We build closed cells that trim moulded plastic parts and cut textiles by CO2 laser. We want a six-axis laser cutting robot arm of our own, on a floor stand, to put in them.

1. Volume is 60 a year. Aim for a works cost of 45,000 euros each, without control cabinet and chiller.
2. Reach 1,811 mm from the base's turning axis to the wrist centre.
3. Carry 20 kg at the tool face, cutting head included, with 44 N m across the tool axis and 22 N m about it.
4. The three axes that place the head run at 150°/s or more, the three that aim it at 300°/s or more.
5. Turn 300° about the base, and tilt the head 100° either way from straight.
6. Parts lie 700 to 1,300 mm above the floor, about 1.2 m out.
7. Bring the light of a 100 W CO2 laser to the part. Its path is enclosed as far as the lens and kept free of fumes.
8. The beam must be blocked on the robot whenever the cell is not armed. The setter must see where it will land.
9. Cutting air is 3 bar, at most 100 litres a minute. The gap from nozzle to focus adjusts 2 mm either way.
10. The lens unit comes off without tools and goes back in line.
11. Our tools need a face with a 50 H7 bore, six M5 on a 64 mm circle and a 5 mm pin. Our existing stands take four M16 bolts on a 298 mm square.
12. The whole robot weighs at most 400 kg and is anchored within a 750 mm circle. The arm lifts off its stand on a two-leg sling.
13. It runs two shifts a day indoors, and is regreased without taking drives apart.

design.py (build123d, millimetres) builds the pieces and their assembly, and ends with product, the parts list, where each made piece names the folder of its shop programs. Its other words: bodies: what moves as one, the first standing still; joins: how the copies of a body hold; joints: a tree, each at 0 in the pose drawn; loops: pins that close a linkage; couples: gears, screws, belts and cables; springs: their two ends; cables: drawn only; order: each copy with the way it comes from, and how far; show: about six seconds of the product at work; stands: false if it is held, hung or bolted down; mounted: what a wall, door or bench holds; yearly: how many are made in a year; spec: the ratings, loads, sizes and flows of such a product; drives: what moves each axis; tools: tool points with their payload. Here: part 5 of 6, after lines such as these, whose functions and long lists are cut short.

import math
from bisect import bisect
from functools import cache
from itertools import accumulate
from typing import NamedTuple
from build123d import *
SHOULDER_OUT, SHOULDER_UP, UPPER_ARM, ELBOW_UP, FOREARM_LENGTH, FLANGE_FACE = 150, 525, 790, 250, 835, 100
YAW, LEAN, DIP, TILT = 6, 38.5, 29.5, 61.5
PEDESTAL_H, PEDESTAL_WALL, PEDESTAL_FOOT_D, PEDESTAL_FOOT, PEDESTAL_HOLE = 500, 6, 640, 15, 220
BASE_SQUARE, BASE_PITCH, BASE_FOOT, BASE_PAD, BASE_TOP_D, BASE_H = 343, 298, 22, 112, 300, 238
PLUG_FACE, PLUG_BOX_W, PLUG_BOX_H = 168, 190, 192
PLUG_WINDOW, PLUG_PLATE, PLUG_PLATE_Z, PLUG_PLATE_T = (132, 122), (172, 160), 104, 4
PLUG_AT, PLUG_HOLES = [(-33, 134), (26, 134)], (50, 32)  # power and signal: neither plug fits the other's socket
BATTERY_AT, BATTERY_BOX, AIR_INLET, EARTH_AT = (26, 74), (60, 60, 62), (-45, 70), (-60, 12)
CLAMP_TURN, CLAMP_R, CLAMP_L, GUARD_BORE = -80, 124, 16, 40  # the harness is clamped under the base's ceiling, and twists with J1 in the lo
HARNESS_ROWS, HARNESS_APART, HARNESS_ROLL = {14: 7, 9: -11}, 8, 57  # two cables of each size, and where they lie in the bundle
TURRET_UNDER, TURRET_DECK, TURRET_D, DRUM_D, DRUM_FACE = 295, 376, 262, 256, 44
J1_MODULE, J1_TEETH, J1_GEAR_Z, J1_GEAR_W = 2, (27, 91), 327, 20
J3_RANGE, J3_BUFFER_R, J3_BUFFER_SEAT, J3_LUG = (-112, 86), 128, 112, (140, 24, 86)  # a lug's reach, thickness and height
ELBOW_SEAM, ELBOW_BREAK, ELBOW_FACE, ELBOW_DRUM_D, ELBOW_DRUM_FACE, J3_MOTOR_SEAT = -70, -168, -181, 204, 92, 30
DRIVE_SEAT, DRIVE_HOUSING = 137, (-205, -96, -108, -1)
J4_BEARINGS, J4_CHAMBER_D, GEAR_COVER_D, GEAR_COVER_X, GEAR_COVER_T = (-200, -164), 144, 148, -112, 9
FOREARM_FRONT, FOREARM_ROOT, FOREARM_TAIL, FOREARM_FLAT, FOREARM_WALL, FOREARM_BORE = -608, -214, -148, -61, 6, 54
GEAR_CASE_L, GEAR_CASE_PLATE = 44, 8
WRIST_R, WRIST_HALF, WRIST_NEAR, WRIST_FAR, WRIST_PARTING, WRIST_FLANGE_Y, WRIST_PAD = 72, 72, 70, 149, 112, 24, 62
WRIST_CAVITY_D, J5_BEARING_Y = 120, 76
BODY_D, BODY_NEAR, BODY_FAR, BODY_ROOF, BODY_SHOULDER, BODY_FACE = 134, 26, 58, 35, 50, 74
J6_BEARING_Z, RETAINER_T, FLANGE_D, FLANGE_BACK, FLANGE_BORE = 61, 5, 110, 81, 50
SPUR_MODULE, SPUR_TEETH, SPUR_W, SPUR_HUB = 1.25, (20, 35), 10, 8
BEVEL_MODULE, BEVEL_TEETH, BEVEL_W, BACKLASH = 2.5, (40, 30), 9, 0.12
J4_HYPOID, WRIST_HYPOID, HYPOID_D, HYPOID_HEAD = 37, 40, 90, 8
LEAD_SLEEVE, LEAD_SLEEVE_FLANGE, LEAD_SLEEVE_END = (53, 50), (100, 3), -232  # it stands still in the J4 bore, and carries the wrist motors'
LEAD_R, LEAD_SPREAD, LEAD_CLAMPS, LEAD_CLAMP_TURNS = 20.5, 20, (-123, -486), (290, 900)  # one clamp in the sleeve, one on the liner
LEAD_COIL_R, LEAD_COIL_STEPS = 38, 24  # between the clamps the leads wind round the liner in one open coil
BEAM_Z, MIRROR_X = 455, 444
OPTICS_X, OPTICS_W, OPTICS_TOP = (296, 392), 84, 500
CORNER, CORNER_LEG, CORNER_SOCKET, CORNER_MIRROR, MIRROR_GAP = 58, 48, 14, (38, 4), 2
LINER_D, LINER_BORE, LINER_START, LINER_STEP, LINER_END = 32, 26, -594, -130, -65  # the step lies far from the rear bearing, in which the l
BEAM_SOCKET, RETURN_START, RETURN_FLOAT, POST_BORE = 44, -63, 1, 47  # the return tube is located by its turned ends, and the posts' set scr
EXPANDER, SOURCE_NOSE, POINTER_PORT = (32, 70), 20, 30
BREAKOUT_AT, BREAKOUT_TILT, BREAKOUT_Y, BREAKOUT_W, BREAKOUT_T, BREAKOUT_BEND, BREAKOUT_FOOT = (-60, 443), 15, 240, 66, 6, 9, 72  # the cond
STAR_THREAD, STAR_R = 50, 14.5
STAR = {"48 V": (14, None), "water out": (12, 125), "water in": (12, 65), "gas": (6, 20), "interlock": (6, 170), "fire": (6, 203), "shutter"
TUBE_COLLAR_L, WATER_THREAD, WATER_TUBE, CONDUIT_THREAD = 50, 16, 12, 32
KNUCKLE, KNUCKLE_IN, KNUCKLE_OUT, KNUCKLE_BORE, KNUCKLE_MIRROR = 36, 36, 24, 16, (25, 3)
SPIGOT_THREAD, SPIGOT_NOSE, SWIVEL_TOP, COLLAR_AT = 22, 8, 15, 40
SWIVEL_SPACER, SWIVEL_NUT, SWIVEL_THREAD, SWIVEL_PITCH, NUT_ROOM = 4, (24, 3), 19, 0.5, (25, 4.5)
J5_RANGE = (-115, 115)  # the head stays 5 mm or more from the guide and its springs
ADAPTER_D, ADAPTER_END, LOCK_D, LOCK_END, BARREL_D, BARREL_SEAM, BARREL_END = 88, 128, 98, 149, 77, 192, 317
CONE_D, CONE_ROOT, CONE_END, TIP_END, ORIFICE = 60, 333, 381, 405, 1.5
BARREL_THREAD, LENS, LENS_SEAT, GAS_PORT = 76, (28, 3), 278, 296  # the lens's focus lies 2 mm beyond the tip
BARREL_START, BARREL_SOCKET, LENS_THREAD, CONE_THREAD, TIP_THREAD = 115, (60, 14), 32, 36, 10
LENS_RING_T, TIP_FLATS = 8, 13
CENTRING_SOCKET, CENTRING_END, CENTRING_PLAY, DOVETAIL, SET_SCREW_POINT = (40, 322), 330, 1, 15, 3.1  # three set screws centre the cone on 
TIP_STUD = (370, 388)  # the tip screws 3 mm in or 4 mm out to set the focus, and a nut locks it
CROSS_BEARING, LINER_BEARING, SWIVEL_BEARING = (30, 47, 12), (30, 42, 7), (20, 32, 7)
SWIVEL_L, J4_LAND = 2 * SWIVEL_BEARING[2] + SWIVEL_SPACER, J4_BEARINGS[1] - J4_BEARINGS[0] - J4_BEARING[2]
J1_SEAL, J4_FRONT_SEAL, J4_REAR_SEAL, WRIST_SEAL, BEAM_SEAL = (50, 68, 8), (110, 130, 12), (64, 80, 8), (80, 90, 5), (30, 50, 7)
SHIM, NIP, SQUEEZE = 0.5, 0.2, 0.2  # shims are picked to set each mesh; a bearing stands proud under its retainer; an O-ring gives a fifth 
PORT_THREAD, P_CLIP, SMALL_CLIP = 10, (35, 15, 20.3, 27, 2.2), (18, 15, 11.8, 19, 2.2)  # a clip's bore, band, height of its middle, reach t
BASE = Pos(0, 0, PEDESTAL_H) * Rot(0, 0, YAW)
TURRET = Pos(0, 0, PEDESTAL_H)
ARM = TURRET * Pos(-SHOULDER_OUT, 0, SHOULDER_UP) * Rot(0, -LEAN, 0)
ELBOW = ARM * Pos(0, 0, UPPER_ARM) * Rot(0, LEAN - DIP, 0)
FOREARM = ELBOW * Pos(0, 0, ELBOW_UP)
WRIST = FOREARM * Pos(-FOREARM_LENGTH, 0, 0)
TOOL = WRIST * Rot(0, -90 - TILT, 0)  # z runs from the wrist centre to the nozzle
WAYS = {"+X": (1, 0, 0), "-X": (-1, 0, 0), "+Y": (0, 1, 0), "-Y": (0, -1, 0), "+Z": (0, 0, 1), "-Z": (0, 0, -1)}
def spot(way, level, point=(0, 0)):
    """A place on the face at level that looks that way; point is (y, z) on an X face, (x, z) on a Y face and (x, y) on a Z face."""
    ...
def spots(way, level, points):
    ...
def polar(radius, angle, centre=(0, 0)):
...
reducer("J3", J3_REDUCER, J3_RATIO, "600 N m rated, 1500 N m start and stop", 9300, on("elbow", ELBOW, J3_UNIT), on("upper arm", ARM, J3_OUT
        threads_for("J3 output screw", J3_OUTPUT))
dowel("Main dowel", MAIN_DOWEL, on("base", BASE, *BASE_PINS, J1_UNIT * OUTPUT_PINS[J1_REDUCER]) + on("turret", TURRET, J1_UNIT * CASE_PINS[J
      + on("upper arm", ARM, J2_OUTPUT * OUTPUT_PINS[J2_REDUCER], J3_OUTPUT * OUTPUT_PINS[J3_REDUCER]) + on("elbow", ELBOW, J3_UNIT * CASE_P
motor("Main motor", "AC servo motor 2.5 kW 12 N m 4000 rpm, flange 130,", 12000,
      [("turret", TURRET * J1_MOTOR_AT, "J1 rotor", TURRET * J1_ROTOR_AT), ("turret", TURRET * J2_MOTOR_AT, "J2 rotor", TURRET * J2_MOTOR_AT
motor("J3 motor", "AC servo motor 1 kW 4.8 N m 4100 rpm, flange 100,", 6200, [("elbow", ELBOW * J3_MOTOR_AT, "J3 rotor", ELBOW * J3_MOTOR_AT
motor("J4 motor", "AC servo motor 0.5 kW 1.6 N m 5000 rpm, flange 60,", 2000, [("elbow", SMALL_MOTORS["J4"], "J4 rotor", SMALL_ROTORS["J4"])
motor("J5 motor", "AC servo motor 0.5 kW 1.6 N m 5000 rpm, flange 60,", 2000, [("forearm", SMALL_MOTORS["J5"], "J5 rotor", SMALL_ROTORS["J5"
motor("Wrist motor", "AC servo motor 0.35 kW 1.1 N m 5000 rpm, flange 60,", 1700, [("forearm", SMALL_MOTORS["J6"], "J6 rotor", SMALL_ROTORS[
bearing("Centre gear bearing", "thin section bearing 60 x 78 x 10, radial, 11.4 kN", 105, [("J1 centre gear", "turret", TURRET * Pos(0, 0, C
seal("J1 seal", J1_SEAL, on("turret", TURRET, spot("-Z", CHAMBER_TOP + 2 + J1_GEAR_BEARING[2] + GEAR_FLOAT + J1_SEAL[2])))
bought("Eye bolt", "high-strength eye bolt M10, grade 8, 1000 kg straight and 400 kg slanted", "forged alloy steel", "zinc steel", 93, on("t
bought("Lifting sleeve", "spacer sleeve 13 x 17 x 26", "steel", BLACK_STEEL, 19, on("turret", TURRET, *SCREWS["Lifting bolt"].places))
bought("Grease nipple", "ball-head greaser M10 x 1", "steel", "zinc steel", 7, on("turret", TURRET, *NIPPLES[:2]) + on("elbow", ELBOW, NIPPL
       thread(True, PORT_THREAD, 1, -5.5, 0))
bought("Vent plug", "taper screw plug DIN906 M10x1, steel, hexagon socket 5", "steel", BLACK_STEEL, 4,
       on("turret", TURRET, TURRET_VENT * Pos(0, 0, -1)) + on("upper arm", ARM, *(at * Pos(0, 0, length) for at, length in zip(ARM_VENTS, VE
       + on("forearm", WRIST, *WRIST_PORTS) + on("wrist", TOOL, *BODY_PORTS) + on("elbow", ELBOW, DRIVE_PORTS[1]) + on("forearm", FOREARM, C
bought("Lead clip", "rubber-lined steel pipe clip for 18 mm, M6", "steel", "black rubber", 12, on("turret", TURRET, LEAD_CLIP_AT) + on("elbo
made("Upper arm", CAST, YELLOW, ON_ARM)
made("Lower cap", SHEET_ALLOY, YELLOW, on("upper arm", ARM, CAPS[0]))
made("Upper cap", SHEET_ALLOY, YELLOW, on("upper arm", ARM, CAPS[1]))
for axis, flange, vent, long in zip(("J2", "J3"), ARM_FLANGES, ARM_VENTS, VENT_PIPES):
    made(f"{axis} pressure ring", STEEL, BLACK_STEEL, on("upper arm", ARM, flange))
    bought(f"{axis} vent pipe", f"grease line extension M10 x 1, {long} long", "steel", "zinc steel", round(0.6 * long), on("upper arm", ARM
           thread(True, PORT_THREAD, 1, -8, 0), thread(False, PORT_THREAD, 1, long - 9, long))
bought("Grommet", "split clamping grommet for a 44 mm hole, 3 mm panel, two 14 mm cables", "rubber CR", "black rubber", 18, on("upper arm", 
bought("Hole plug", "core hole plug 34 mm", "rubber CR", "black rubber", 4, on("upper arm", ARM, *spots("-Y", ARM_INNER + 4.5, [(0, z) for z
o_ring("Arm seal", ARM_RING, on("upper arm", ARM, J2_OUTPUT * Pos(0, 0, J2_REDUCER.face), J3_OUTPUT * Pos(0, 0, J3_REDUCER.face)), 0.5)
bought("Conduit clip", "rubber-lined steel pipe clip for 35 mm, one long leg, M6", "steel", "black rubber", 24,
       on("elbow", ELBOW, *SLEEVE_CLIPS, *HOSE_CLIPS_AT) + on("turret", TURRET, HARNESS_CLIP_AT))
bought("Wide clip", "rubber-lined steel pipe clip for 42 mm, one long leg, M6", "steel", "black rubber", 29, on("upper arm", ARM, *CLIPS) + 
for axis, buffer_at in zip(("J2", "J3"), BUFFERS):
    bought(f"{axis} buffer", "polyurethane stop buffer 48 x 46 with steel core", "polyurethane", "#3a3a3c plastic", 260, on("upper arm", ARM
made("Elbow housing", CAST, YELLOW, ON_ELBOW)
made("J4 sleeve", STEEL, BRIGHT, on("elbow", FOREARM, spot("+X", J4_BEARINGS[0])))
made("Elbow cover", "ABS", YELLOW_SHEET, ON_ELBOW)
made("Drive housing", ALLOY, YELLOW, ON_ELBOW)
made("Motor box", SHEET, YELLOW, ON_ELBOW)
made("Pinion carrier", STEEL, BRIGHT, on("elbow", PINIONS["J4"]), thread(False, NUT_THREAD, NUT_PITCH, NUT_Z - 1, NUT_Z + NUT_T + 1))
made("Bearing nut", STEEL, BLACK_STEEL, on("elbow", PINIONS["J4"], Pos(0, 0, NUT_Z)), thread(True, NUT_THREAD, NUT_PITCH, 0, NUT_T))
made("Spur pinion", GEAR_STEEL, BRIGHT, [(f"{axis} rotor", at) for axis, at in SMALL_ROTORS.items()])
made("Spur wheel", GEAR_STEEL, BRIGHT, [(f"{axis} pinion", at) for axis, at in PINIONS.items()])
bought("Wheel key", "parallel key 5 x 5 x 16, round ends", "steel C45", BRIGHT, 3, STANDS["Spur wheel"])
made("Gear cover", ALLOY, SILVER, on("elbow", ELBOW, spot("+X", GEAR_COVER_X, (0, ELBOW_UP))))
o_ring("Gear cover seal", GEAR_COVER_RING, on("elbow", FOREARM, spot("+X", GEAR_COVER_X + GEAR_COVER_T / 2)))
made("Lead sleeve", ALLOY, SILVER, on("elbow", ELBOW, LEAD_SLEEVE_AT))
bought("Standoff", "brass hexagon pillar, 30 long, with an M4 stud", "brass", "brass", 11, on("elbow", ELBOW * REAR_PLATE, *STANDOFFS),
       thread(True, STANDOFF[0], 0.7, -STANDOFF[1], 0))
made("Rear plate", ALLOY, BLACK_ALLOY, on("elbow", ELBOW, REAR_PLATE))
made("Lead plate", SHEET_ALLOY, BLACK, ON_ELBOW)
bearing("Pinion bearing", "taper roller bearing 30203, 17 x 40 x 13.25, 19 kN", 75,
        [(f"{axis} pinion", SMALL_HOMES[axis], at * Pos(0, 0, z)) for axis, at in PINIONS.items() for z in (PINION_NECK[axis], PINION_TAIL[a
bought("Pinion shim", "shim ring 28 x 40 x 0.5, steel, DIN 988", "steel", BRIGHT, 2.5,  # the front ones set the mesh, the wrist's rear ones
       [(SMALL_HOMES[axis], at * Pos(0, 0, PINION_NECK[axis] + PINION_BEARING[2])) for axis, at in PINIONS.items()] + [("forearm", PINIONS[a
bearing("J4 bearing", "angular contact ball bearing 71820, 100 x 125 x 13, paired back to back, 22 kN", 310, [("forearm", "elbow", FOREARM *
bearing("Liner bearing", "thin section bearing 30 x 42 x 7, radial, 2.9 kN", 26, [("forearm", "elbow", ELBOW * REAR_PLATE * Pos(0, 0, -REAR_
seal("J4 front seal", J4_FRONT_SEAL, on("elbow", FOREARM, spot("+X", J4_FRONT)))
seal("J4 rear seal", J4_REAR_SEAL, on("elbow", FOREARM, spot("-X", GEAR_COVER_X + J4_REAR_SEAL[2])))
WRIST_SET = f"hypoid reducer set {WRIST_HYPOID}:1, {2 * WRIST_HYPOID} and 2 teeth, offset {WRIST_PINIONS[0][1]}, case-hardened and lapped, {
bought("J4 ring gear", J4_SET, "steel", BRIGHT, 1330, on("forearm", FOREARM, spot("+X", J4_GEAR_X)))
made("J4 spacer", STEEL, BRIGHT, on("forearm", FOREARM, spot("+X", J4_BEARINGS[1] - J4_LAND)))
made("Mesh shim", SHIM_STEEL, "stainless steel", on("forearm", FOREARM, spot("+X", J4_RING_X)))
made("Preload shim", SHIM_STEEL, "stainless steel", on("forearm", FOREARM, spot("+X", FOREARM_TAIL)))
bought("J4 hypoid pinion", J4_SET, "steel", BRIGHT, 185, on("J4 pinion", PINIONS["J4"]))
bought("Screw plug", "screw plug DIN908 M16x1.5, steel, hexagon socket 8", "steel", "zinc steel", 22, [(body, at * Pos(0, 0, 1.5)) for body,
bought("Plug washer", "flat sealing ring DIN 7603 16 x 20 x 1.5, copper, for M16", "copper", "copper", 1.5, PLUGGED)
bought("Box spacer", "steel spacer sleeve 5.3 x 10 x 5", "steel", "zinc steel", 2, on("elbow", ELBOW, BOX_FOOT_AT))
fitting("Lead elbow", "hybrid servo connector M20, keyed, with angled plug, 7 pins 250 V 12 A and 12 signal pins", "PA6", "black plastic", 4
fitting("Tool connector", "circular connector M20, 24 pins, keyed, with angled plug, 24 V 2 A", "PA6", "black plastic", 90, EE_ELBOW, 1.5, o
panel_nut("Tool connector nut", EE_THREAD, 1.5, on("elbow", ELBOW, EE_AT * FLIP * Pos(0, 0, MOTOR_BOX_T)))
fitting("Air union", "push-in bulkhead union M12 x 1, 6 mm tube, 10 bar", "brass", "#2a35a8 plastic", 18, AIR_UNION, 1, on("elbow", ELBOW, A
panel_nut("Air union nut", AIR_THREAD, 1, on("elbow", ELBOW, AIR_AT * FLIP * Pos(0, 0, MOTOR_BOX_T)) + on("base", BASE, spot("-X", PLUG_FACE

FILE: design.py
dowel("Dowel", DOWEL, on("elbow", ELBOW, spot("-Z", DRIVE_SEAT, DRIVE_DOWEL))
      + on("forearm", FOREARM, *spots("-X", FOREARM_FRONT - GEAR_CASE_L, CASE_DOWELS), *spots("-X", FOREARM_FRONT, FOREARM_DOWELS)))

made("Forearm", CAST, YELLOW, ON_FOREARM)
made("Hatch cover", SHEET_ALLOY, YELLOW, on("forearm", FOREARM, *HATCHES))
bought("Lead clamp", f"split cable clamp {LEAD_SLEEVE[1]} mm, round a {LINER_D} mm tube, two 7 mm cables", "rubber CR", "black rubber", 22, [(body, FOREARM * at) for body, at in zip(("elbow", "forearm"), LEAD_CLAMPS_AT)])
bought("Clamp band", f"low-profile band clamp {LEAD_SLEEVE[1]} x 7 x 0.6, stainless", "stainless steel", "stainless steel", 6, on("forearm", FOREARM, LEAD_CLAMPS_AT[1] * Pos(0, 0, (CLAMP_L - 7) / 2)))
made("Seal sleeve", "bearing steel 100Cr6", BRIGHT, on("forearm", FOREARM, spot("+X", FOREARM_ROOT)))
made("Liner", ALLOY, BLACK_ALLOY, on("forearm", FOREARM, spot("+X", LINER_START)))
made("Liner bush", ALLOY, BLACK_ALLOY, on("forearm", FOREARM, LINER_BUSH), thread(False, SPIGOT_THREAD, 1, 3, LINER_START - FOREARM_FRONT))
made("Gear case", ALLOY, YELLOW, ON_FOREARM)
made("Bearing plate", STEEL, BLACK_STEEL, ON_HOUSING)
made("Wrist housing", CAST, YELLOW, ON_HOUSING)
made("J5 retainer", STEEL, BLACK_STEEL, on("forearm", WRIST, spot("+Y", J5_RING_Y)))
made("Wrist cover", SHEET_ALLOY, YELLOW, on("forearm", WRIST, spot("+Y", WRIST_FAR)))
o_ring("Wrist cover seal", WRIST_COVER_RING, STANDS["Wrist cover"], -0.5)
made("J5 hub", STEEL, BLACK_STEEL, on("wrist", J5_AXIS))
made("Cross shaft", STEEL, BRIGHT, on("J6 cross shaft", J5_AXIS))
made("Cone shim", SHIM_STEEL, "stainless steel", on("J6 cross shaft", J5_AXIS, Pos(0, 0, HUB_START + CROSS_BEARING[2])))
made("Bearing spacer", STEEL, BRIGHT, on("J6 cross shaft", J5_AXIS, Pos(0, 0, HUB_START + CROSS_BEARING[2] + SHIM)))
made("Shaft shim", SHIM_STEEL, "stainless steel", on("J6 cross shaft", J5_AXIS, Pos(0, 0, HUB_TOP)))
made("Wrist shim", SHIM_STEEL, "stainless steel", on("wrist", J5_AXIS, Pos(0, 0, J5_RING_Y)) + on("flange", TOOL, Pos(0, 0, J6_GEAR_Z)))
made("Wrist body", ALLOY, YELLOW, ON_BODY)
made("J6 retainer", STEEL, BLACK_STEEL, ON_BODY)
o_ring("J6 retainer seal", J6_RING, on("wrist", TOOL, Pos(0, 0, BODY_FACE)), -0.5)
made("Flange", STEEL, BLACK_STEEL, ON_FLANGE)
dowel("Tool dowel", TOOL_DOWEL, on("flange", TOOL, TOOL_PIN))
made("Swivel cap", ALLOY, SILVER, ON_BODY)
bought("Wrist ring gear", WRIST_SET, "steel", BRIGHT, 320, on("wrist", J5_AXIS, Pos(0, 0, J5_GEAR_Y)) + on("J6 cross shaft", J5_AXIS, Pos(0, 0, J6_RING_Y) * FLIP))
bought("Wrist hypoid pinion", WRIST_SET, "steel", BRIGHT, 470, [(f"{axis} pinion", PINIONS[axis]) for axis in ("J5", "J6")])
bought("Shaft bevel gear", "straight bevel gear, module 2.5, 40 teeth, hardened, bore 28 with two keyways", "steel", BRIGHT, 490, on("J6 cross shaft", J5_AXIS))
bought("Flange bevel gear", "straight bevel ring gear, module 2.5, 30 teeth, hardened, bore 50", "steel", BRIGHT, 250, ON_FLANGE, *threads_for("Flange screw"))
bought("Bevel key", "parallel key DIN6885 B 8 x 7 x 18, square ends, steel C45", "steel C45", BRIGHT, 8, on("J6 cross shaft", J5_AXIS, *TWO_KEYS))
bought("Bevel shim", "shim ring 28 x 40 x 0.5, steel, DIN 988", "steel", BRIGHT, 2.5, on("J6 cross shaft", J5_AXIS, Pos(0, 0, HUB_START - SHIM)))
made("End washer", STEEL, BLACK_STEEL, on("J6 cross shaft", J5_AXIS, Pos(0, 0, BEVEL_FACE - END_WASHER[1])))
bearing("Crossed roller", "crossed roller bearing 70 x 100 x 13, split outer ring, 27.7 kN", 350,
        [("wrist", "forearm", J5_AXIS * Pos(0, 0, J5_BEARING_Y)), ("flange", "wrist", TOOL * Pos(0, 0, J6_BEARING_Z))])
bearing("Cross bearing", "taper roller bearing 32906, 30 x 47 x 12, paired back to back, 17.6 kN", 72, [("J6 cross shaft", "wrist", J5_AXIS * Pos(0, 0, z)) for z in (HUB_START, HUB_TOP - CROSS_BEARING[2])])
seal("Wrist seal", WRIST_SEAL, on("forearm", J5_AXIS, Pos(0, 0, WRIST_NEAR)) + on("wrist", TOOL, spot("-Z", BODY_FACE + RETAINER_T)))
seal("Beam seal", BEAM_SEAL, on("flange", TOOL, spot("-Z", J6_BEARING_Z - 3)))

made("Knuckle", ALLOY, BLACK_ALLOY, list(zip(GUIDE, KNUCKLES)), thread(False, SPIGOT_THREAD, 1, 0, -SPIGOT_NOSE - 1.5, spot("+X", KNUCKLE_OUT)))
made("Mirror cap", ALLOY, BLACK_ALLOY, [(link, at * MITRE) for link, at in zip(GUIDE, KNUCKLES)])
for spigot_name, swivels in SPIGOT_KINDS.items():
    nut_start = SPIGOT_LENGTHS[swivels[0]] + SWIVEL_L
    made(spigot_name, ALLOY, BLACK_ALLOY, [(CHAIN[k], SPIGOTS[k]) for k in swivels], thread(True, SPIGOT_THREAD, 1, -SPIGOT_NOSE, -2),
         thread(True, SWIVEL_THREAD, SWIVEL_PITCH, nut_start, nut_start + SWIVEL_NUT[1] + 0.5))
made("Spring collar", ALLOY, SILVER, on(GUIDE[1], COLLAR))
made("Upper bracket", SHEET_ALLOY, BLACK_ALLOY, ON_HOUSING)
made("Lower bracket", SHEET_ALLOY, BLACK_ALLOY, ON_HOUSING)
for spring_name, (start, end) in zip(("Upper spring", "Lower spring"), SPRING_ENDS):
    made(spring_name, "stainless steel 304", "stainless steel", on("forearm", Plane(start, z_dir=end - start).location, Pos(0, 0, HOOK)))
bought("Guide mirror", "silicon mirror 25 x 3 for 10.6 um", "silicon", "gold", 4, STANDS["Mirror cap"])
o_ring("Mirror seal", MIRROR_RING, [(link, at * Pos(0, 0, CAP_GAP)) for link, at in STANDS["Mirror cap"]], -0.5)
bearing("Swivel bearing", "angular contact ball bearing 71804, 20 x 32 x 7, sealed, matched back to back for 100 N of preload, 3.9 kN", 18,
        [(inner, outer, at * Pos(0, 0, z)) for inner, outer, at in zip(CHAIN, CHAIN[1:], SWIVELS) for z in (0, SWIVEL_L - SWIVEL_BEARING[2])])
for spacer_name, bodies in (("Inner spacer", CHAIN), ("Outer spacer", CHAIN[1:])):
    made(spacer_name, STEEL, BRIGHT, [(body, at * Pos(0, 0, SWIVEL_BEARING[2])) for body, at in zip(bodies, SWIVELS)])
made("Swivel nut", "brass C360", "brass", [(body, at * Pos(0, 0, SWIVEL_L)) for body, at in zip(CHAIN, SWIVELS)], thread(False, SWIVEL_THREAD, SWIVEL_PITCH, 0, SWIVEL_NUT[1]))
bought("Spring anchor", "spring anchor post M4 x 16, with hexagon", "stainless steel", "stainless steel", 1.5, on("forearm", Location(), *BRACKET_ANCHORS) + on(GUIDE[1], Location(), *COLLAR_ANCHORS),
       thread(True, 4, 0.7, -ANCHOR_STUD, 0))

made("Cradle", SHEET_ALLOY, SILVER, ON_ELBOW)
made("Front post", ALLOY, SILVER, on("elbow", ELBOW, *FRONT_POST_AT))
made("Rear post", ALLOY, SILVER, on("elbow", ELBOW, *REAR_POST_AT))
made("Shield", SHEET_ALLOY, SILVER, ON_ELBOW)
made("Breakout bracket", SHEET_ALLOY, SILVER, on("elbow", ELBOW, BREAKOUT))
made("Optics block", ALLOY, BLACK_ALLOY, ON_ELBOW)
made("Output tube", ALLOY, BLACK_ALLOY, on("elbow", ELBOW, OUTPUT_TUBE))
made("Nipple", ALLOY, BLACK_ALLOY, on("elbow", ELBOW, spot("+X", OPTICS_X[1], (0, BEAM_Z))))
made("Drop tube", ALLOY, BLACK_ALLOY, on("elbow", ELBOW, DROP_TUBE))
made("Return tube", ALLOY, BLACK_ALLOY, on("elbow", FOREARM, spot("+X", RETURN_START)))
made("Tube collar", ALLOY, BLACK_ALLOY, on("elbow", ELBOW, TUBE_COLLAR))
made("Corner block", ALLOY, BLACK_ALLOY, on("elbow", Location(), *CORNERS))
made("Mirror plate", ALLOY, BLACK_ALLOY, on("elbow", Location(), *(corner * MITRE for corner in CORNERS)))
made("Mirror spring", "stainless steel 304", "stainless steel", [(body, at * Pos(point)) for body, at in STANDS["Mirror plate"] for point in ADJUSTERS])
bought("Corner mirror", "silicon mirror 38 x 4 for 10.6 um", "silicon", "gold", 11, STANDS["Mirror plate"])
o_ring("Corner seal", CORNER_RING, STANDS["Mirror plate"], 0.5)
bought("Adjuster", "fine adjusting screw M4 x 0.5 x 22, hexagon socket", "stainless steel", "stainless steel", 3,
       [(body, at * Pos(0, 0, MIRROR_GAP + ADJUSTER_GRIP)) for body, at in STANDS["Mirror spring"]], thread(True, 4, ADJUSTER_PITCH, -22, 0))
SOURCE = "sealed CO2 laser source 100 W, water cooled, 48 V 50 A, with RF driver board"
bought("Source body", SOURCE, "aluminium", SILVER, 11500, ON_ELBOW, *(hole for name in SOURCE_SCREWS for hole in threads_for(name)), thread(False, CONDUIT_THREAD, 1.5, 0, -12, CONDUIT_GLAND))
bought("Source lid", SOURCE, "aluminium", "#8c1a2b paint", 1150, ON_ELBOW, *(thread(False, SOURCE_PLUG[0], 1, 0, -8, at) for at in SOURCE_PLUGS))
bought("Source end block", SOURCE, "aluminium", BLACK_ALLOY, 650, ON_ELBOW, *(thread(False, WATER_THREAD, 1.5, 0, -12, at) for at in WATER_UNIONS))
fitting("Water union", "push-in union M16 x 1.5, 12 mm stem, 10 bar", "brass", "brass", 110, WATER_UNION, 1.5, on("elbow", ELBOW, *WATER_UNIONS))
bought("Water elbow", "stem elbow with extension, 12 mm, 10 bar", "acetal", "black plastic", 40, on("elbow", ELBOW, *(at * Pos(0, 0, WATER_UNION[3]) * Rot(0, 0, turn) for at, turn in zip(WATER_UNIONS, (125, 270)))))
fitting("Conduit elbow", "cable elbow M32 x 1.5, 90 degrees, with keyed plug, 48 V 50 A", "PA6", "black plastic", 150, CONDUIT_ELBOW, 1.5, on("elbow", ELBOW, CONDUIT_GLAND))
fitting("Conduit holder", "conduit end fitting M50 x 1.5 for 42.5 mm conduit, with a split cable star for nine lines", "PA6", "black plastic", 70, CONDUIT_HOLDER, 1.5, on("elbow", ELBOW, HOLDER))
panel_nut("Conduit holder nut", STAR_THREAD, 1.5, on("elbow", ELBOW, HOLDER * FLIP * Pos(0, 0, BREAKOUT_T)))
fitting("Source plug", "circular plug M12, 8 pins, keyed, 24 V 2 A", "PA6", "#2565c4 plastic", 16, SOURCE_PLUG, 1, on("elbow", ELBOW, *SOURCE_PLUGS))
bought("Beam expander", "zinc selenide beam expander 2x, 32 x 70", "aluminium", BLACK_ALLOY, 110, on("elbow", ELBOW, OUTPUT_TUBE * Pos(0, 0, SOURCE_NOSE)))
bought("Pointer mount", "red pointer 5 V 5 mW with beam combiner", "aluminium", BLACK_ALLOY, 210, on("elbow", ELBOW, POINTER))
bought("Pointer can", "red pointer 5 V 5 mW with beam combiner", "aluminium", SILVER, 50, on("elbow", ELBOW, POINTER))
bought("Shutter", "solenoid beam shutter 24 V 6 W with gold mirror, position switch and 70 C thermal cut-out", "steel", BLACK_STEEL, 220, on("elbow", ELBOW, SHUTTER))
bought("Beam dump", "conical beam dump 16 x 30, 100 W, conduction cooled", "copper", "copper", 45, on("elbow", ELBOW, DUMP_AT))

made("Adapter", ALLOY, BLACK_ALLOY, ON_FLANGE, thread(False, BARREL_THREAD, 1.5, FLANGE_FACE + SCREWS["Adapter screw"].grip + 5, ADAPTER_END))
made("Lock collar", ALLOY, BLACK_ALLOY, ON_FLANGE, thread(False, BARREL_THREAD, 1.5, ADAPTER_END, LOCK_END))
made("Upper barrel", ALLOY, BLACK_ALLOY, ON_FLANGE, thread(True, BARREL_THREAD, 1.5, BARREL_START, LOCK_END + 3))
made("Lower barrel", ALLOY, BLACK_ALLOY, ON_FLANGE, thread(False, LENS_THREAD, 1, LENS_SEAT + LENS[1] + 2.5, LENS_SEAT + LENS[1] + 10), thread(False, CONE_THREAD, 1, BARREL_END - 10, BARREL_END - 2))
made("Lens ring", ALLOY, BLACK_ALLOY, on("flange", TOOL, Pos(0, 0, LENS_SEAT + LENS[1])), thread(True, LENS_THREAD, 1, 0, LENS_RING_T))
made("Centring ring", ALLOY, BLACK_ALLOY, ON_FLANGE, thread(True, CONE_THREAD, 1, BARREL_END - 9, BARREL_END - 2))
made("Nozzle cone", ALLOY, BLACK_ALLOY, ON_FLANGE, thread(False, TIP_THREAD, 1, TIP_STUD[0] - 5, CONE_END))
made("Nozzle tip", "copper", "copper", ON_FLANGE, thread(True, TIP_THREAD, 1, TIP_STUD[0], TIP_STUD[1] - 2))
panel_nut("Tip nut", TIP_THREAD, 1, on("flange", TOOL, Pos(0, 0, CONE_END)))
bought("Lens", "zinc selenide lens 28 mm, plano-convex, f 127 mm", "zinc selenide glass", "#e0a020 clear", 10, on("flange", TOOL, Pos(0, 0, LENS_SEAT)))
fitting("Gas elbow", "miniature gas elbow M5 for 6 mm tube, 10 bar", "brass", "nickel", 8, GAS_FITTING, 0.8, on("flange", TOOL, GAS_ELBOW) + on("elbow", ELBOW, PURGE_ELBOW))
o_ring("Lens seal", LENS_SEAL, on("flange", TOOL, Pos(0, 0, LENS_SEAT + 1.7)))  # round the lens's rim; the gas presses the lens onto its metal seat
o_ring("Centring seal", CENTRING_RING, on("flange", TOOL, Pos(0, 0, CENTRING_SOCKET[1])), -0.5)
o_ring("Cone seal", CONE_RING, on("flange", TOOL, Pos(0, 0, BARREL_END - 1)))
bought("Latch", "toggle latch 60 x 20, wire bail, stainless, 500 N", "stainless steel", "stainless steel", 24, on("flange", TOOL, *LATCHES))
bought("Latch keeper", "toggle latch catch plate 22 x 12, stainless", "stainless steel", "stainless steel", 5, on("flange", TOOL, *LATCHES))

# The screws of the arm are grade 12.9; all screws but those of covers, the corner mirrors and the nozzle go in with medium thread locker
for screw_name, pattern in SCREWS.items():
    standard(screw_name, f"{pattern.kind} M{pattern.size}x{pattern.length}", [(body, frame * at * Pos(0, 0, pattern.grip)) for body, frame in pattern.on for at in pattern.places],
             "stainless steel" if pattern.kind == BUTTON or pattern.on == ON_ELBOW else BLACK_STEEL)


def places(name):
    return [at for _, at in STANDS[name]]


def screw(name):
    return make_screw(SCREWS[name].kind, SCREWS[name].size, SCREWS[name].length)

def each(name, *numbers):
    """The names of a piece's copies: those with these numbers, or all."""
    return [f"{name}-{k}" for k in numbers or range(1, len(STANDS[name]) + 1)]


# ================================================================ order of assembly
def along(at, way="+Z"):
    return list((at * Pos(WAYS[way])).position - at.position)


def put(copies, at=Location(), way="+Z", travel=60):
    return {"put": copies, "from": along(at, way), "travel": travel}


def fit(name, way="+Z", travel=60, numbers=()):
    """The steps that bring a piece's copies in along one of their own axes; those that come the same way share a step."""
    steps = {}
    for copy in each(name, *numbers):
        at = places(name)[int(copy.rpartition("-")[2]) - 1]
        steps.setdefault(tuple(round(v, 3) + 0 for v in along(at, way)), put([], at, way, travel))["put"].append(copy)
    return list(steps.values())


def screw_in(*names, numbers=()):
    return [step for name in names for step in fit(name, "+Z", SCREWS[name].length + 12, numbers)]


def drop_in(name, out, *sides):
    """Screws on the forearm's front that are brought in from the side, and then driven home."""
    return [{"put": [copy], "path": [[out * v for v in along(FOREARM, "-X")], [110 * v for v in along(FOREARM, side)]]} for copy, side in zip(each(name), sides)]


def rings(name, number):
    return each(f"{name} inner ring", number) + each(f"{name} outer ring", number)


def motor_parts(name, number=1):
    return [f"{name} {part}-{number}" for part in ("stator", "rotor", "brake", "encoder")]


def reducer_parts(axis):
    return [f"{axis} reducer {part}-1" for part in ("case", "carrier", "input")]


def group(name, first, *steps):
    return {"group": name, "steps": [{"put": first}, *steps]}


def small_drive(axis, number):
    """Two groups: the motor with its spur pinion, and the hypoid pinion with its bearings."""
    at = PINIONS[axis]
    return [group(f"{axis} motor", motor_parts(SMALL_NAMES[axis]), *fit("Spur pinion", numbers=[number]), *screw_in("Spur pinion set screw", numbers=[number])),
            group(f"{axis} shaft", [SHAFTS[number - 1]], put(rings("Pinion bearing", 2 * number - 1), at), put(rings("Pinion bearing", 2 * number), at, "-Z"))]


def spur_wheel(number):
    return [*fit("Wheel key", "+X", 8, [number]), *fit("Spur wheel", "-Z", numbers=[number]), *screw_in("Spur wheel set screw", numbers=[number])]


def swivel(k):
    """The two bearings, two spacers and nut of the guide's swivel k."""
    return [put(rings("Swivel bearing", 2 * k + 1), SWIVELS[k], travel=30), *fit("Inner spacer", travel=20, numbers=[k + 1]), *fit("Outer spacer", travel=20, numbers=[k + 1]),
            put(rings("Swivel bearing", 2 * k + 2), SWIVELS[k], travel=20), *fit("Swivel nut", travel=10, numbers=[k + 1])]


def guide_steps():
    steps = []
    for k in range(1, 7):
        steps += [put([f"@guide mirror {k}"], places("Mirror cap")[k - 1], travel=10), *screw_in("Mirror cap screw", numbers=range(4 * k - 3, 4 * k + 1)),
                  put(["@collared tube" if k == 2 else SPIGOT_COPIES[k]], SPIGOTS[k], travel=20), *swivel(k)]
        steps += fit("Knuckle", travel=25, numbers=[k + 1]) if k < 6 else []
    return steps


SPIGOT_COPIES = {k: f"{name}-{n + 1}" for name, swivels in SPIGOT_KINDS.items() for n, k in enumerate(swivels)}
SHAFTS, SMALL_NAMES = ["J4 hypoid pinion-1", *each("Wrist hypoid pinion")], {"J4": "J4 motor", "J5": "J5 motor", "J6": "Wrist motor"}
ORDER = [
    {"put": each("Pedestal foot")}, *fit("Pedestal shell"), *fit("Pedestal top"), *fit("Main dowel", numbers=[1, 2]),
    group("J1 drive", reducer_parts("J1"), *fit("J1 case seal", "-Z"), *fit("Centre gear"), *screw_in("Centre gear screw"), put(rings("Centre gear bearing", 1))),
    group("base", each("Base"), *fit("Main dowel", numbers=[3]), *fit("Base seal"), *fit("Plug washer", numbers=[3]), *fit("Screw plug", numbers=[3])),
    *(group(f"{axis} drive", reducer_parts(axis), *fit(f"{axis} case seal", "-Z")) for axis in ("J2", "J3")), group("cable tube", each("Cable tube"), *fit("Cable tube seal", travel=170), *fit("Tube guard", travel=20)),
    group("cable clamp", each("Wide clip", 5), *fit("Cable clamp", travel=30)),
    group("column", each("Turret"), *fit("J1 seal", travel=90), *fit("Main dowel", numbers=[4, 5]), put(["@J1 drive"], way="-Z", travel=90), *screw_in("J1 case screw"),
          put(["@base"], way="-Z"), *screw_in("J1 carrier screw"), put(["@cable tube"], way="-Z", travel=400), *screw_in("Cable tube screw"), put(["@cable clamp"], way="-Z", travel=220), *screw_in("Clamp clip screw"),
          *fit("Stop dog", travel=90), *screw_in("Dog screw"), *fit("Lead clip", numbers=[1]), *screw_in("Lead clip screw"), *fit("Conduit clip", travel=20, numbers=[5]), *screw_in("Harness clip screw")),
    put(["@column"]), *fit("Base washer"), *screw_in("Base bolt"), *fit("Earth lock washer"), *fit("Earth terminal"), *screw_in("Earth screw"),
    group("plug plate", each("Plug plate"), *fit("Power connector"), *fit("Power connector nut"), *fit("Base connector"), *fit("Base connector nut"),
          *fit("Air union", numbers=[2]), *fit("Air union nut", numbers=[2]), *fit("Battery box", "+X", 90), *screw_in("Battery box screw")),
    put(["@plug plate"], BASE, "+X", 90), *screw_in("Plug plate screw"), *fit("Stop block", "+X"), *screw_in("Stop block screw"),
    group("J1 motor", motor_parts("Main motor"), *fit("J1 pinion"), *screw_in("J1 pinion set screw")), put(["@J1 motor"], travel=330), *screw_in("J1 motor screw"),  # with a 300 mm hexagon bit, down the motor's corners
    put(["@J2 drive"], way="+Y", travel=160), *screw_in("J2 case screw"), put(motor_parts("Main motor", 2), way="-Y", travel=240), *screw_in("J2 motor screw"),
    *fit("Eye bolt"), *fit("Grease nipple", numbers=[1, 2]), *fit("Vent plug", numbers=[1]), *fit("Lifting sleeve"), *screw_in("Lifting bolt"),
    group("upper arm", each("Upper arm"), *fit("J2 buffer"), *fit("J3 buffer"), *screw_in("Buffer screw"), *fit("Hole plug"), *fit("Arm seal", "-Z"), *fit("Main dowel", numbers=[6, 7])),
    put(["@upper arm"], way="+Y", travel=80), *fit("J2 pressure ring", travel=130), *screw_in("J2 output screw"), *fit("J2 vent pipe"),
    group("elbow", each("Elbow housing"), *fit("Main dowel", numbers=[8]), put(["@J3 drive"], way="+Y", travel=80), *screw_in("J3 case screw"), put(motor_parts("J3 motor"), way="-Y", travel=190), *screw_in("J3 motor screw"),
          *fit("Grease nipple", numbers=[3]), *fit("J4 sleeve", travel=140), put(rings("J4 bearing", 1), ELBOW, "-X"), *fit("J4 front seal", "-Z"), *fit("Dowel", numbers=[1]),
          *fit("Conduit clip", numbers=[2]), *screw_in("Neck clip screw", "Eye plug")),
    put(["@elbow"], way="-Y"), *fit("J3 pressure ring", travel=90), *screw_in("J3 output screw"), *fit("J3 vent pipe"), *fit("Vent plug", numbers=[2, 3]),

    *small_drive("J4", 1), *small_drive("J5", 2), *small_drive("J6", 3),
    group("cross shaft", each("Cross shaft"), *fit("Wrist ring gear", travel=110, numbers=[2]), *screw_in("J6 ring screw"), *fit("Shaft shim", "-Z"), put(rings("Cross bearing", 2), J5_AXIS, "-Z")),
    group("wrist body", each("Wrist body"), *fit("Swivel cap", "-Z"), *screw_in("Swivel cap screw"), *fit("Flange bevel gear"), *fit("Beam seal", "-Z", 30), *fit("Wrist shim", numbers=[2]),
          put(rings("Crossed roller", 2), TOOL), *fit("J6 retainer seal"), *fit("J6 retainer"), *screw_in("J6 retainer screw"), *fit("Wrist seal", "-Z", numbers=[2]), *fit("Flange"), *screw_in("Flange screw"),
          *fit("Tool dowel"), *fit("Vent plug", numbers=[6, 7])),
    group("collared tube", each("Guide tube", 1), *fit("Spring collar", "-Z")),
    *(group(f"guide mirror {k}", each("Mirror cap", k), *fit("Guide mirror", "-Z", 10, [k]), *fit("Mirror seal", "-Z", 10, [k])) for k in range(1, 7)),
    group("guide", each("Knuckle", 1), *guide_steps()),
    group("gear case", each("Gear case"), *fit("Dowel", numbers=[2, 3]), *fit("Grease nipple", numbers=[5]), *fit("Vent plug", numbers=[9]), *fit("Liner bush"), *screw_in("Liner bush screw"), put([SPIGOT_COPIES[0]], SPIGOTS[0]), *swivel(0)),
    group("wrist", each("Wrist housing"), *fit("Wrist seal", travel=90, numbers=[1]), put(rings("Crossed roller", 1), J5_AXIS, travel=90), *fit("J5 retainer", travel=70), *screw_in("J5 retainer screw"),
          *fit("J5 hub", "-Z", 80), put(rings("Cross bearing", 1), J5_AXIS, "-Z"), *fit("Cone shim", travel=100), *fit("Bearing spacer", travel=100),
          *fit("Wrist shim", travel=70, numbers=[1]), *fit("Wrist ring gear", travel=70, numbers=[1]), *screw_in("J5 ring screw"), *fit("Pinion shim", "-Z", 140, [2, 3]),
          put(["@J5 shaft"], WRIST, "+X", 170), put(["@J6 shaft"], WRIST, "+X", 170), *fit("Pinion shim", "-Z", numbers=[4, 5]), *fit("Bearing plate", "+X"), *screw_in("Bearing plate screw"), *spur_wheel(2), *spur_wheel(3),
          put(["@cross shaft"], J5_AXIS, travel=120), *fit("Bevel shim", "-Z"), *fit("Bevel key", "+X", 8), *fit("Shaft bevel gear", "-Z"), *fit("End washer", "-Z"), *screw_in("Bevel screw"),
          *fit("Wrist cover seal"), *fit("Wrist cover"), *screw_in("Wrist cover screw"), *fit("Vent plug", numbers=[4, 5]),
          put(["@wrist body"], J5_AXIS, "-Z"), *screw_in("Wrist body screw"), put(["@guide"], TOOL, "-Z", 200), put(["@gear case"], WRIST, "+X", 70), *screw_in("Near housing screw"),
          put(["@J5 motor"], WRIST, "+X"), put(["@J6 motor"], WRIST, "+X"), *screw_in("Wrist motor screw")),
    group("forearm", each("Forearm"), *fit("Seal sleeve", travel=80), *fit("Dowel", numbers=[4, 5]), put(["@wrist"], FOREARM, "-X", 160), *screw_in("Far housing screw"),
          *drop_in("Gear case screw", 70, "-Z", "+Z"), *drop_in("Gear plate screw", 24, "+Z", "-Z", "+Z")),
    # The forearm is drawn in by studs in its tail, against a tube that backs the front inner ring; the rear bearing is then pressed on by its inner ring, while its outer ring slides into the sleeve
    put(["@forearm"], FOREARM, "-X", 90), *fit("J4 spacer", travel=130), put(rings("J4 bearing", 2), ELBOW, "+X", 110),
    *fit("Mesh shim", travel=100), *fit("Preload shim", travel=100), *fit("J4 ring gear", travel=100), *screw_in("J4 ring screw"),
    group("J4 cartridge", each("Pinion carrier"), *fit("Pinion shim", "-Z", numbers=[1]), put(["@J4 shaft"], PINIONS["J4"], "-Z", 90), *fit("Bearing nut", "-Z"), *spur_wheel(1)), put(["@J4 cartridge"], ELBOW, "-Z", 90),
    *fit("Drive housing", "-Z"), *screw_in("Drive housing screw"), *fit("Grease nipple", numbers=[4]), *fit("Vent plug", numbers=[8]), put(["@J4 motor"], ELBOW, "-Z"), *fit("J4 motor screw", travel=170),
    group("gear cover", each("Gear cover"), *fit("Gear cover seal"), *fit("J4 rear seal", "+Z")), put(["@gear cover"], ELBOW, "+X"),
    group("liner", each("Liner"), *fit("Lead clamp", "-Z", 140, [2]), *fit("Clamp band", "-Z", 140)), put(["@liner"], FOREARM, "+X", 540),
    *fit("Lead sleeve", travel=180), *screw_in("Lead sleeve screw"), *fit("Lead clamp", numbers=[1], travel=70),
    group("rear plate", each("Rear plate"), put(rings("Liner bearing", 1), ELBOW, "-X", 30), *fit("Standoff")), put(["@rear plate"], ELBOW, "+X"), *screw_in("Rear plate screw"),
    *fit("Wide clip", numbers=[1, 2, 3, 4]), *fit("Conduit clip", numbers=[1]), *screw_in("Conduit clip screw", "Pedestal clip screw", "Sleeve clip screw"), *fit("Plug washer", numbers=[1, 2]), *fit("Screw plug", numbers=[1, 2]),
    *fit("Lead plate", "-Y"), *screw_in("Lead plate screw", "Blanking screw"), *fit("Lead elbow"),

    *fit("Lower cap"), *fit("Upper cap"), *screw_in("Lower cap screw", "Upper cap screw"), *fit("Grommet"), *fit("Hatch cover", travel=20), *screw_in("Hatch screw"), *fit("Cover pad", travel=6),
    group("cover", ["Shoulder cover-1"], *fit("Cover back", "+Y", 10)), put(["@cover"], TURRET, "-Y", 230), *screw_in("Shoulder cover screw"), *fit("Elbow cover", "-Y", 120), *screw_in("Elbow cover screw"),
    group("motor box", each("Motor box"), *fit("Tool connector"), *fit("Tool connector nut"), *fit("Air union", numbers=[1]), *fit("Air union nut", numbers=[1])),
    put(["@motor box"], way="-Y", travel=200), *screw_in("Motor box screw"), put(each("Box spacer"), ELBOW, "-Z"), *screw_in("Box foot screw"),

    *fit("Rear post"), *screw_in("Rear post screw"), *fit("Front post"), *fit("Cradle"), *screw_in("Front post screw", "Cradle screw"),
    group("source", each("Source body"), *fit("Source end block", "-X"), *fit("Source lid"), *screw_in("Source lid screw", "Source end screw"), *fit("Conduit elbow"),
          *fit("Conduit clip", numbers=[3, 4]), *fit("Lead clip", numbers=[2]), *screw_in("Hose clip screw")),
    group("breakout", each("Breakout bracket"), *fit("Conduit holder"), *fit("Conduit holder nut")),
    put(["@source"], ELBOW), *screw_in("Source screw"), put(["@breakout"], BREAKOUT), *screw_in("Breakout screw"), *fit("Water union"), *fit("Water elbow"), *fit("Source plug"), *fit("Shield", "-Y"), *screw_in("Shield screw"),
    group("output tube", each("Output tube"), *fit("Beam expander", "-Z", 100), *screw_in("Expander set screw")), put(["@output tube"], ELBOW, "+X"),
    group("optics block", each("Optics block"), *fit("Beam dump")), put(["@optics block"], ELBOW, "+X", 110), *screw_in("Optics block screw"),
    put(["Pointer mount-1", "Pointer can-1"], POINTER, travel=80), *screw_in("Pointer screw"), *fit("Shutter"), *screw_in("Shutter screw"),
    *fit("Gas elbow", numbers=[2]), *fit("Nipple"), *screw_in("Block set screw"), *fit("Return tube", travel=130), *fit("Tube collar", "-Z", 80),
    *(group(f"corner mirror {k}", each("Mirror plate", k), *fit("Corner mirror", "-Z", numbers=[k]), *fit("Corner seal", "-Z", numbers=[k])) for k in (1, 2)),
    group("periscope", each("Drop tube"), *screw_in("Sight plug"), *fit("Corner block", "-X", numbers=[1]), *fit("Corner block", numbers=[2])), put(["@periscope"], ELBOW, "+X"), *screw_in("Corner set screw", "Collar set screw", "Post set screw"),
    *fit("Mirror spring"), *(put([f"@corner mirror {k + 1}"], at) for k, at in enumerate(places("Mirror plate"))), *fit("Adjuster"),

    *fit("Upper bracket", "-Y", 10), *fit("Lower bracket", "-Y", 10), *screw_in("Bracket screw"), *fit("Spring anchor", travel=12),
    put(each("Upper spring"), WRIST, "+Z", 160), put(each("Lower spring"), WRIST, "-Z", 160),
    *fit("Adapter"), *screw_in("Adapter screw"), group("upper barrel", each("Upper barrel"), *fit("Lock collar", "-Z"), *fit("Latch keeper"), *screw_in("Keeper screw")), put(["@upper barrel"], TOOL),
    group("tip", each("Nozzle tip"), *fit("Tip nut", "-Z")),
    group("lower barrel", each("Lower barrel"), *fit("Lens seal"), *fit("Lens"), *fit("Lens ring"), *fit("Cone seal"), *fit("Centring ring"), *fit("Centring seal"), *fit("Nozzle cone"),
          *screw_in("Centring screw"), put(["@tip"], TOOL), *fit("Gas elbow", numbers=[1])),
    put(["@lower barrel"], TOOL), *fit("Latch"), *screw_in("Latch screw"),
]


# ================================================================ how it holds together and moves
def hinge(name, fixed, moves, at, way="+Z", span=None):
    return {"name": name, "type": "hinge", "on": fixed, "moves": moves, "at": list(at.position), "axis": along(at, way)} | ({"range": span} if span else {})


def pressed(name, *hosts):
    """Each copy of a piece is pressed into or onto its host."""
    return [[copy, host, "press"] for copy, host in zip(each(name), hosts * len(each(name)))]


def glued(name, *hosts):
    """Each copy of a piece is held in its host by retaining compound, thread locker or adhesive."""
    return [[copy, host, "glue"] for copy, host, _ in pressed(name, *hosts)]


def couple(follows, drive, ratio, *between, unit=False):
    return {"follows": follows, "drive": drive, "ratio": ratio, "between": list(between)} | ({"unit": True} if unit else {})


def drive(joint, name, number, torque, ratio, efficiency, speed, **more):
    rated = round(torque * ratio * efficiency)
    return {"joint": joint, "by": motor_parts(name, number)[:2], "rated": rated, "peak": round(2.4 * rated), "speed": speed, "brake": True, **more}


def headings(points):
    """The way that a cable runs at each of its points: it follows the shorter of the two legs more closely."""
    legs = [(b - a) / (b - a).length ** 2 for a, b in zip(points, points[1:])]
    return [(a + b).normalized() for a, b in zip([legs[0], *legs], [*legs, legs[-1]])]


def cable(across, finish, *runs):
    """Each run is a body, its frame, and points in that frame."""
    bodies, points = zip(*((body, (frame * Pos(point)).position) for body, frame, run in runs for point in run))
    return {"d": across, "finish": finish, "through": [[body, list(at), list(way)] for body, at, way in zip(bodies, points, headings(points))]}


BODIES = {"base": []}
for piece_name, stands in STANDS.items():
    for copy_name, (body_name, _) in zip(each(piece_name), stands):
        BODIES.setdefault(body_name, []).append(copy_name)

SPUR_RATIO = SPUR_TEETH[1] / SPUR_TEETH[0]
# J5 has the range that the beam guide's springs leave to the cutting head, 115 degrees each way; the bare wrist goes to 140. While the head is plumbed, programs keep J4 within 90 degrees and J6 within 140 for the gas tube.
JOINTS = [
    hinge("J1", "base", "turret", TURRET * Pos(0, 0, BASE_H), "+Z", [YAW - 170, YAW + 170]),
    hinge("J2", "turret", "upper arm", ARM * Pos(0, DRUM_FACE, 0), "-Y", [-100 - LEAN, 160 - LEAN]),
    hinge("J3", "upper arm", "elbow", ELBOW * Pos(0, ELBOW_DRUM_FACE, 0), "-Y", list(J3_RANGE)),
    hinge("J4", "elbow", "forearm", FOREARM * Pos(J4_BEARINGS[1], 0, 0), "-X", [-200, 200]),
    hinge("J5", "forearm", "wrist", WRIST * Pos(0, J5_BEARING_Y, 0), "-Y", [end - TILT for end in J5_RANGE]),
    hinge("J6", "wrist", "flange", TOOL * Pos(0, 0, J6_BEARING_Z), "+Z", [-270, 270]),
    hinge("J1 centre gear", "turret", "J1 centre gear", TURRET * CENTRE_GEAR_AT), hinge("J1 rotor", "turret", "J1 rotor", TURRET * J1_MOTOR_AT, "-Z"),
    hinge("J2 rotor", "turret", "J2 rotor", TURRET * J2_MOTOR_AT), hinge("J3 rotor", "elbow", "J3 rotor", ELBOW * J3_MOTOR_AT),
    *(hinge(f"{axis} rotor", home, f"{axis} rotor", SMALL_MOTORS[axis]) for axis, home in SMALL_HOMES.items()),
    *(hinge(f"{axis} pinion", home, f"{axis} pinion", PINIONS[axis] * Pos(0, 0, PINION_TAIL[axis])) for axis, home in SMALL_HOMES.items()),
    hinge("J6 cross shaft", "wrist", "J6 cross shaft", J5_AXIS * Pos(0, 0, J5_BEARING_Y)),
    *(hinge(f"swivel {k + 1}", CHAIN[k], CHAIN[k + 1], SWIVELS[k] * Pos(0, 0, SWIVEL_L / 2)) for k in range(6)),
]
# The J6 pinion stands in the forearm, so it also turns with J5, and the controller holds the sum of both speeds to the motor's 5000 rpm.
# J5 bears its own 44 N m and four thirds of J6's 22 N m, 73 in all. The J6 pinion's couple gives only its share of J6
COUPLES = [
    couple("J1 centre gear", "J1", J1_RATIO, "J1 reducer input-1", "J1 reducer carrier-1", unit=True), couple("J1 rotor", "J1 centre gear", -J1_TEETH[1] / J1_TEETH[0], "J1 pinion-1", "Centre gear-1"),
    couple("J2 rotor", "J2", -J2_RATIO, "J2 reducer input-1", "J2 reducer carrier-1", unit=True), couple("J3 rotor", "J3", J3_RATIO, "J3 reducer input-1", "J3 reducer carrier-1", unit=True),
    couple("J4 pinion", "J4", J4_HYPOID, SHAFTS[0], "J4 ring gear-1", unit=True), couple("J5 pinion", "J5", WRIST_HYPOID, SHAFTS[1], "Wrist ring gear-1", unit=True),
    couple("J6 cross shaft", "J6", -BEVEL_TEETH[1] / BEVEL_TEETH[0], "Shaft bevel gear-1", "Flange bevel gear-1"), couple("J6 pinion", "J6 cross shaft", WRIST_HYPOID, SHAFTS[2], "Wrist ring gear-2", unit=True),
    *(couple(f"{axis} rotor", f"{axis} pinion", -SPUR_RATIO, f"Spur pinion-{k}", f"Spur wheel-{k}") for k, axis in enumerate(SMALL_HOMES, 1)),
]
JOINS = [
    ["Pedestal shell-1", "Pedestal foot-1", "weld"], ["Pedestal top-1", "Pedestal shell-1", "weld"], *glued("Cover back", "Shoulder cover-1"),
    *pressed("Centre gear bearing inner ring", "Centre gear-1"), *glued("Centre gear bearing outer ring", "Turret-1"), *pressed("J1 seal", "Turret-1"),
    *pressed("Main dowel", *["Pedestal top-1"] * 2, "Base-1", *["Turret-1"] * 2, *["Upper arm-1"] * 2, "Elbow housing-1"), *pressed("Tool dowel", "Flange-1"),
    *glued("Cover pad", *["Turret-1"] * 4, *["Elbow housing-1"] * 4),
    *pressed("Lead clamp", "Lead sleeve-1", "Liner-1"), ["Wide clip-5", "Cable clamp-1", "clamp"], ["Clamp band-1", "Lead clamp-2", "clamp"],
    *pressed("Tube guard", "Cable tube-1"),
    *pressed("Hole plug", "Upper arm-1"), ["Grommet-1", "Lower cap-1", "snap"], ["Grommet-2", "Upper cap-1", "snap"],
    *pressed("J4 bearing inner ring", "Forearm-1"), *glued("J4 sleeve", "Elbow housing-1"), *pressed("J4 front seal", "Elbow housing-1"), *glued("Seal sleeve", "Forearm-1"),
    *pressed("J4 rear seal", "Gear cover-1"), *glued("Liner bearing outer ring", "Rear plate-1"), *glued("Liner", "Liner bush-1"),  # the liner's rear end floats in its bearing
    *pressed("Pinion bearing inner ring", *(shaft for shaft in SHAFTS for _ in range(2))), *pressed("Dowel", "Elbow housing-1", *["Gear case-1"] * 2, *["Forearm-1"] * 2),
    *glued("Cross bearing outer ring", "J5 hub-1"), ["Cross bearing inner ring-2", "Cross shaft-1", "press"],
    *pressed("Wrist seal", "Wrist housing-1", "J6 retainer-1"), *pressed("Beam seal", "Flange bevel gear-1"),
    *pressed("Swivel bearing inner ring", *(SPIGOT_COPIES[k // 2] for k in range(14))), *glued("Swivel bearing outer ring", *(host for host in [*each("Knuckle"), "Swivel cap-1"] for _ in range(2))),
    *glued("Corner mirror", *each("Mirror plate")), *glued("Guide mirror", *each("Mirror cap")),
    *pressed("Water elbow", *each("Water union")),  # pushed in: the union's collet and O-ring hold the stem
    # Thread locker, where a turning shaft or swivel could undo a thread; in the guide it is of medium strength, like the bearings' compound, and both let go when warmed
    *glued("Bearing nut", "Pinion carrier-1"), *glued("Bevel screw", "Cross shaft-1"), *glued("Swivel nut", *(SPIGOT_COPIES[k] for k in range(7))),
    *([SPIGOT_COPIES[k], host, "glue"] for k, host in enumerate(["Liner bush-1", *each("Knuckle")])),
]

RUBBER, PALE = "black rubber", "#e8e6da plastic"
J1_LOOP = [(-41, -97, 178), (-100, -72, 132), (-127, 21, 62), (-58, 119, 30), (-4, 120, 28), (45, 72, 45), (45, 33, 71), (35, 15, 91), (0, 0, 166), (0, 0, 196)]  # the bundle's middle, round the inside of the base
ARM_BEND = [(228, 0), (219, 0), (209, 1), (190, 8), (169, 32), (164, 46), (163, 84), (166, 150)]  # from a grommet into the upper arm, as (y, station from that joint)


def encoder_lead(name, number, m):
    """The branch of a motor's lead that runs on from the power socket to the encoder's."""
    (body, at), power, signal = STANDS[f"{name} stator"][number], 0.63 * m.flange, 0.46 * m.flange + 4
    bow = [(power, 0.47), (power + 9, 0.544), (power + 12, 0.675), ((power + signal) / 2 + 8.4, 0.814), (signal, 0.88)]
    return cable(4, RUBBER, (body, at, [(out, 0, -share * m.length) for out, share in bow]))


def through(clip, aside=0, up=0, size=P_CLIP):
    """Two points along a clip's bore, so far off its axis."""
    return [tuple((clip * Pos(aside - size[3], way * 12, size[2] + up)).position) for way in (1, -1)]


def through_base(across, side, plug, *inbound):
    """The run of one cable from a connector's back to the clamp, and on in the bundle round the loop and into the cable tube."""
    middle = [*((CABLE_CLAMP * Pos(0, 0, z)).position for z in (-4, CLAMP_L + 4)), *map(Vector, J1_LOOP)]
    ways, offsets = headings(middle), [(CABLE_CLAMP * Pos(side * HARNESS_APART, HARNESS_ROWS[across], 0)).position - CABLE_CLAMP.position]
    for a, b in zip(ways, ways[1:]):
        offsets.append(offsets[-1] - (a + b) * offsets[-1].dot(b) / (1 + a.dot(b)))
    return "base", BASE, [(PLUG_FACE - 6, *plug), (PLUG_FACE - 18, *plug), *inbound, *(at + offset for at, offset in zip(middle, offsets))]


def arm_harness(side, inbound, on_turret, on_arm, on_elbow):
    """The power (side 1) or signal (side -1) cable of J3 to J6: through the J1 bore, round to the J2 axis, up the arm and out on the J3 axis."""
    x, y = side * HARNESS_APART, HARNESS_ROWS[14]
    inside = [*((x, out, z) for out, z in ARM_BEND), *((x, out, UPPER_ARM - z) for out, z in ARM_BEND[::-1])]
    return cable(14, RUBBER, through_base(14, side, *inbound), ("turret", TURRET, [(x, y, 230), (x, y, 330), *on_turret[:4], *through(HARNESS_CLIP_AT, 0, -x), *on_turret[4:]]),
                 ("upper arm", ARM, [*on_arm, *inside]), ("elbow", ELBOW, on_elbow))


def turret_lead(side, inbound, to_motor):
    """The lead of the J1 (side 1) or J2 (side -1) motor."""
    x, y = side * HARNESS_APART, HARNESS_ROWS[9]
    return cable(9, RUBBER, through_base(9, side, *inbound), ("turret", TURRET, [(x, y, 230), (x, y, 400), *through(LEAD_CLIP_AT, 4.5 * side, 0, SMALL_CLIP)[::-1], *to_motor]))


def elbow_lead(across, finish, in_clip, onward):
    """A line from the end of the sleeve into the motor box."""
    return cable(across, finish, ("elbow", ELBOW, [through(SLEEVE_CLIPS[0], *in_clip)[0], *onward]))


def wrist_lead(side, from_socket, to_motor):
    """The lead of the J5 (side 1) or J6 (side -1) motor: through the clamp in the lead sleeve, round the liner in a coil that opens and closes with J4, and through the liner's clamp to its plug under a hatch."""
    start, end, turn = LEAD_CLAMPS[0], LEAD_CLAMPS[1] + CLAMP_L, LEAD_CLAMP_TURNS[0] - side * LEAD_SPREAD
    coil = []
    for share in (k / LEAD_COIL_STEPS for k in range(LEAD_COIL_STEPS + 1)):
        x = start + (end - start) * share
        swell = math.sin(math.pi * max((x - LEAD_SLEEVE_END) / (end - LEAD_SLEEVE_END), 0)) ** 2
        coil.append((x, *polar(LEAD_R + (LEAD_COIL_R - LEAD_R) * swell, turn + (LEAD_CLAMP_TURNS[1] - LEAD_CLAMP_TURNS[0]) * share ** 2 * (3 - 2 * share))))
    held = sum(x > LEAD_SLEEVE_END for x, _, _ in coil)
    return cable(7, RUBBER, ("elbow", FOREARM, [*from_socket, (start + CLAMP_L + 4, *coil[0][1:]), *coil[:held]]), ("forearm", FOREARM, [*coil[held:], (LEAD_CLAMPS[1], *coil[-1][1:]), *to_motor]))

def from_star(line):
    """Two points along a line's hole in the star grommet, where it leaves the laser's conduit."""
    return [(HOLDER * Pos(*STAR_HOLES[line][1], z)).position for z in (15, -20)]


def star_line(line, finish, points, *runs):
    return cable(STAR[line][0], finish, ("elbow", ELBOW, [*from_star(line), *points]), *runs)


def along_source(aside, up):
    """The way of a hose or lead forward through both clips on the source."""
    return [point for clip in HOSE_CLIPS_AT[::-1] for point in through(clip, aside, up)]


# Supply: the cabinet, which is left out, takes 3 x 380 V through a 16 A breaker, and fuses each rail. Its two-channel stop button drops the servo contactors, the brakes' 24 V and the laser's enable.
# Servo rail 3 x 200 V, one amplifier an axis, by the power lead: J1 and J2 14 A, 40 A for a second, on 1.5 mm2; J3 7 A (20 A) on 1 mm2; J4, J5 and J6 3 A (10 A) on 0.5 mm2.
# J1, J2 and earth take the power connector's 41 A pins; the other motors and the brakes take its 22 A pins.
# Earth: a 6 mm2 lead to the base; each motor's lead and the laser's conduit have an earth core, which earths the link that carries them.
# Brake rail 24 V 4 A, one output a brake, by the power lead. Encoder rail 5 V 2 A, backed by 6 V from the battery box, one serial input an encoder, by the signal lead.
# J3 to J6, the tool connector (24 V 2 A, 8 inputs, 8 outputs) and the air tube share the arm harness. J1 and J2 have a lead each, which takes its cores from both connectors
# The arm's cables are of torsion grade, for 360 degrees a metre and moving bends of five diameters. J1 twists the harness by 180 degrees a metre, in a loop of 0.95 m; J4 twists the wrist leads by 360, in a coil of 0.55 m.
# Laser rail 48 V 50 A from the laser's own supply, by the conduit, with the water, the cutting gas, the purge air, the shutter's 24 V and switch, the pointer's 5 V and the fire signal.
# The conduit is only their sheath: it ends in its holder, and each line runs on from the star grommet to its own plug or union. It hangs in a loop of 2 m from the pedestal's clips to the upper arm, which serves all of J1.
# The laser is class 4 and runs in a closed cell: its enable passes the cell's door switches, the chiller's flow switch and the shutter's thermal cut-out, and lights the cabinet's warning lamp.
CABLES = [
    *(cable(across, RUBBER, ("base", BASE, [(PLUG_FACE + PLUG_PLATE_T + plug[3], y, z), (272, y - 3, z - 24), (320, y - 8, 35), (350, y - 14, -74), (385, y - 18, -250), (420, y - 22, -436),
                                           (520, y - 26, across / 2 + 1 - PEDESTAL_H), (640, y - 30, across / 2 + 1 - PEDESTAL_H)]))
      for (y, z), plug, across in zip(PLUG_AT, (POWER_PLUG, BASE_PLUG), (22, 16))),
    cable(5, "#7fa52a plastic", ("base", BASE, [(PLUG_FACE + 3.8, EARTH_AT[0] + 21, EARTH_AT[1]), (176, -23, 13), (196, -7, 15), (250, -14, 16), (318, -20, -10), (350, -24, -74), (385, -28, -250), (420, -32, -446),
                                                (520, -36, -497), (640, -40, -497)])),  # earth
    cable(4, RUBBER, ("base", BASE, [(110, *BATTERY_AT), (104, *BATTERY_AT), (84, 27, 78), (73, 37, 117), (116, 40, 134), (PLUG_FACE - 6, 36, 126)])),  # battery
    cable(6, PALE, ("base", BASE, [(PLUG_FACE - 4, *AIR_INLET), (PLUG_FACE - 16, *AIR_INLET), (122, -43, 75), (84, -36, 110), (70, -44, 150), (60, -56, 167)])),  # air, into the signal cable's sheath
    arm_harness(1, [(-33, 146), (117, -38, 152), (55, -76, 188)], [(7, 4, 364), (2, 7, 388), (-8, 20, 411), (-22, 48, 424), (-25, 121, 396), (-35, 171, 371), (-71, 229, 378), (-105, 281, 414), (-125, 304, 472)],
                [(1, 289, -22), (8, 244, -1)], [(6, 243, 1), (-9, 279, 12), (-34, 295, 37), (-49, 297, 53)]),
    arm_harness(-1, [PLUG_AT[1], (127, 22, 136), (46, -71, 178)], [(-8, 5, 366), (-13, 8, 388), (-24, 20, 410), (-38, 46, 423), (-41, 122, 391), (-44, 150, 364), (-92, 239, 363), (-121, 286, 413), (-140, 301, 471)],
                [(-15, 288, -22), (-8, 245, -1)], [(-10, 246, -1), (-25, 279, 9), (-43, 293, 26), (-58, 298, 41)]),
    turret_lead(1, [(-43, 130), (111, -52, 138), (68, -89, 174)], [(14, -14, 539), (43, -30, 556), (73, -66, 535), (69, -113, 493), (74, -164, 468), (62, -236, 465), (37, -247, 475), (3, -223, 488), (0, -208, 489), (0, -200, 489)]),
    turret_lead(-1, [(-29, 124), (110, -38, 131), (66, -79, 162)], [(-2, -17, 530), (-26, -58, 568), (-79, -75, 526), (-79, -53, 455), (-87, -65, 407), (-131, -111, 390), (-149, -128, 421), (-150, -129, 435), (-150, -129, 443)]),
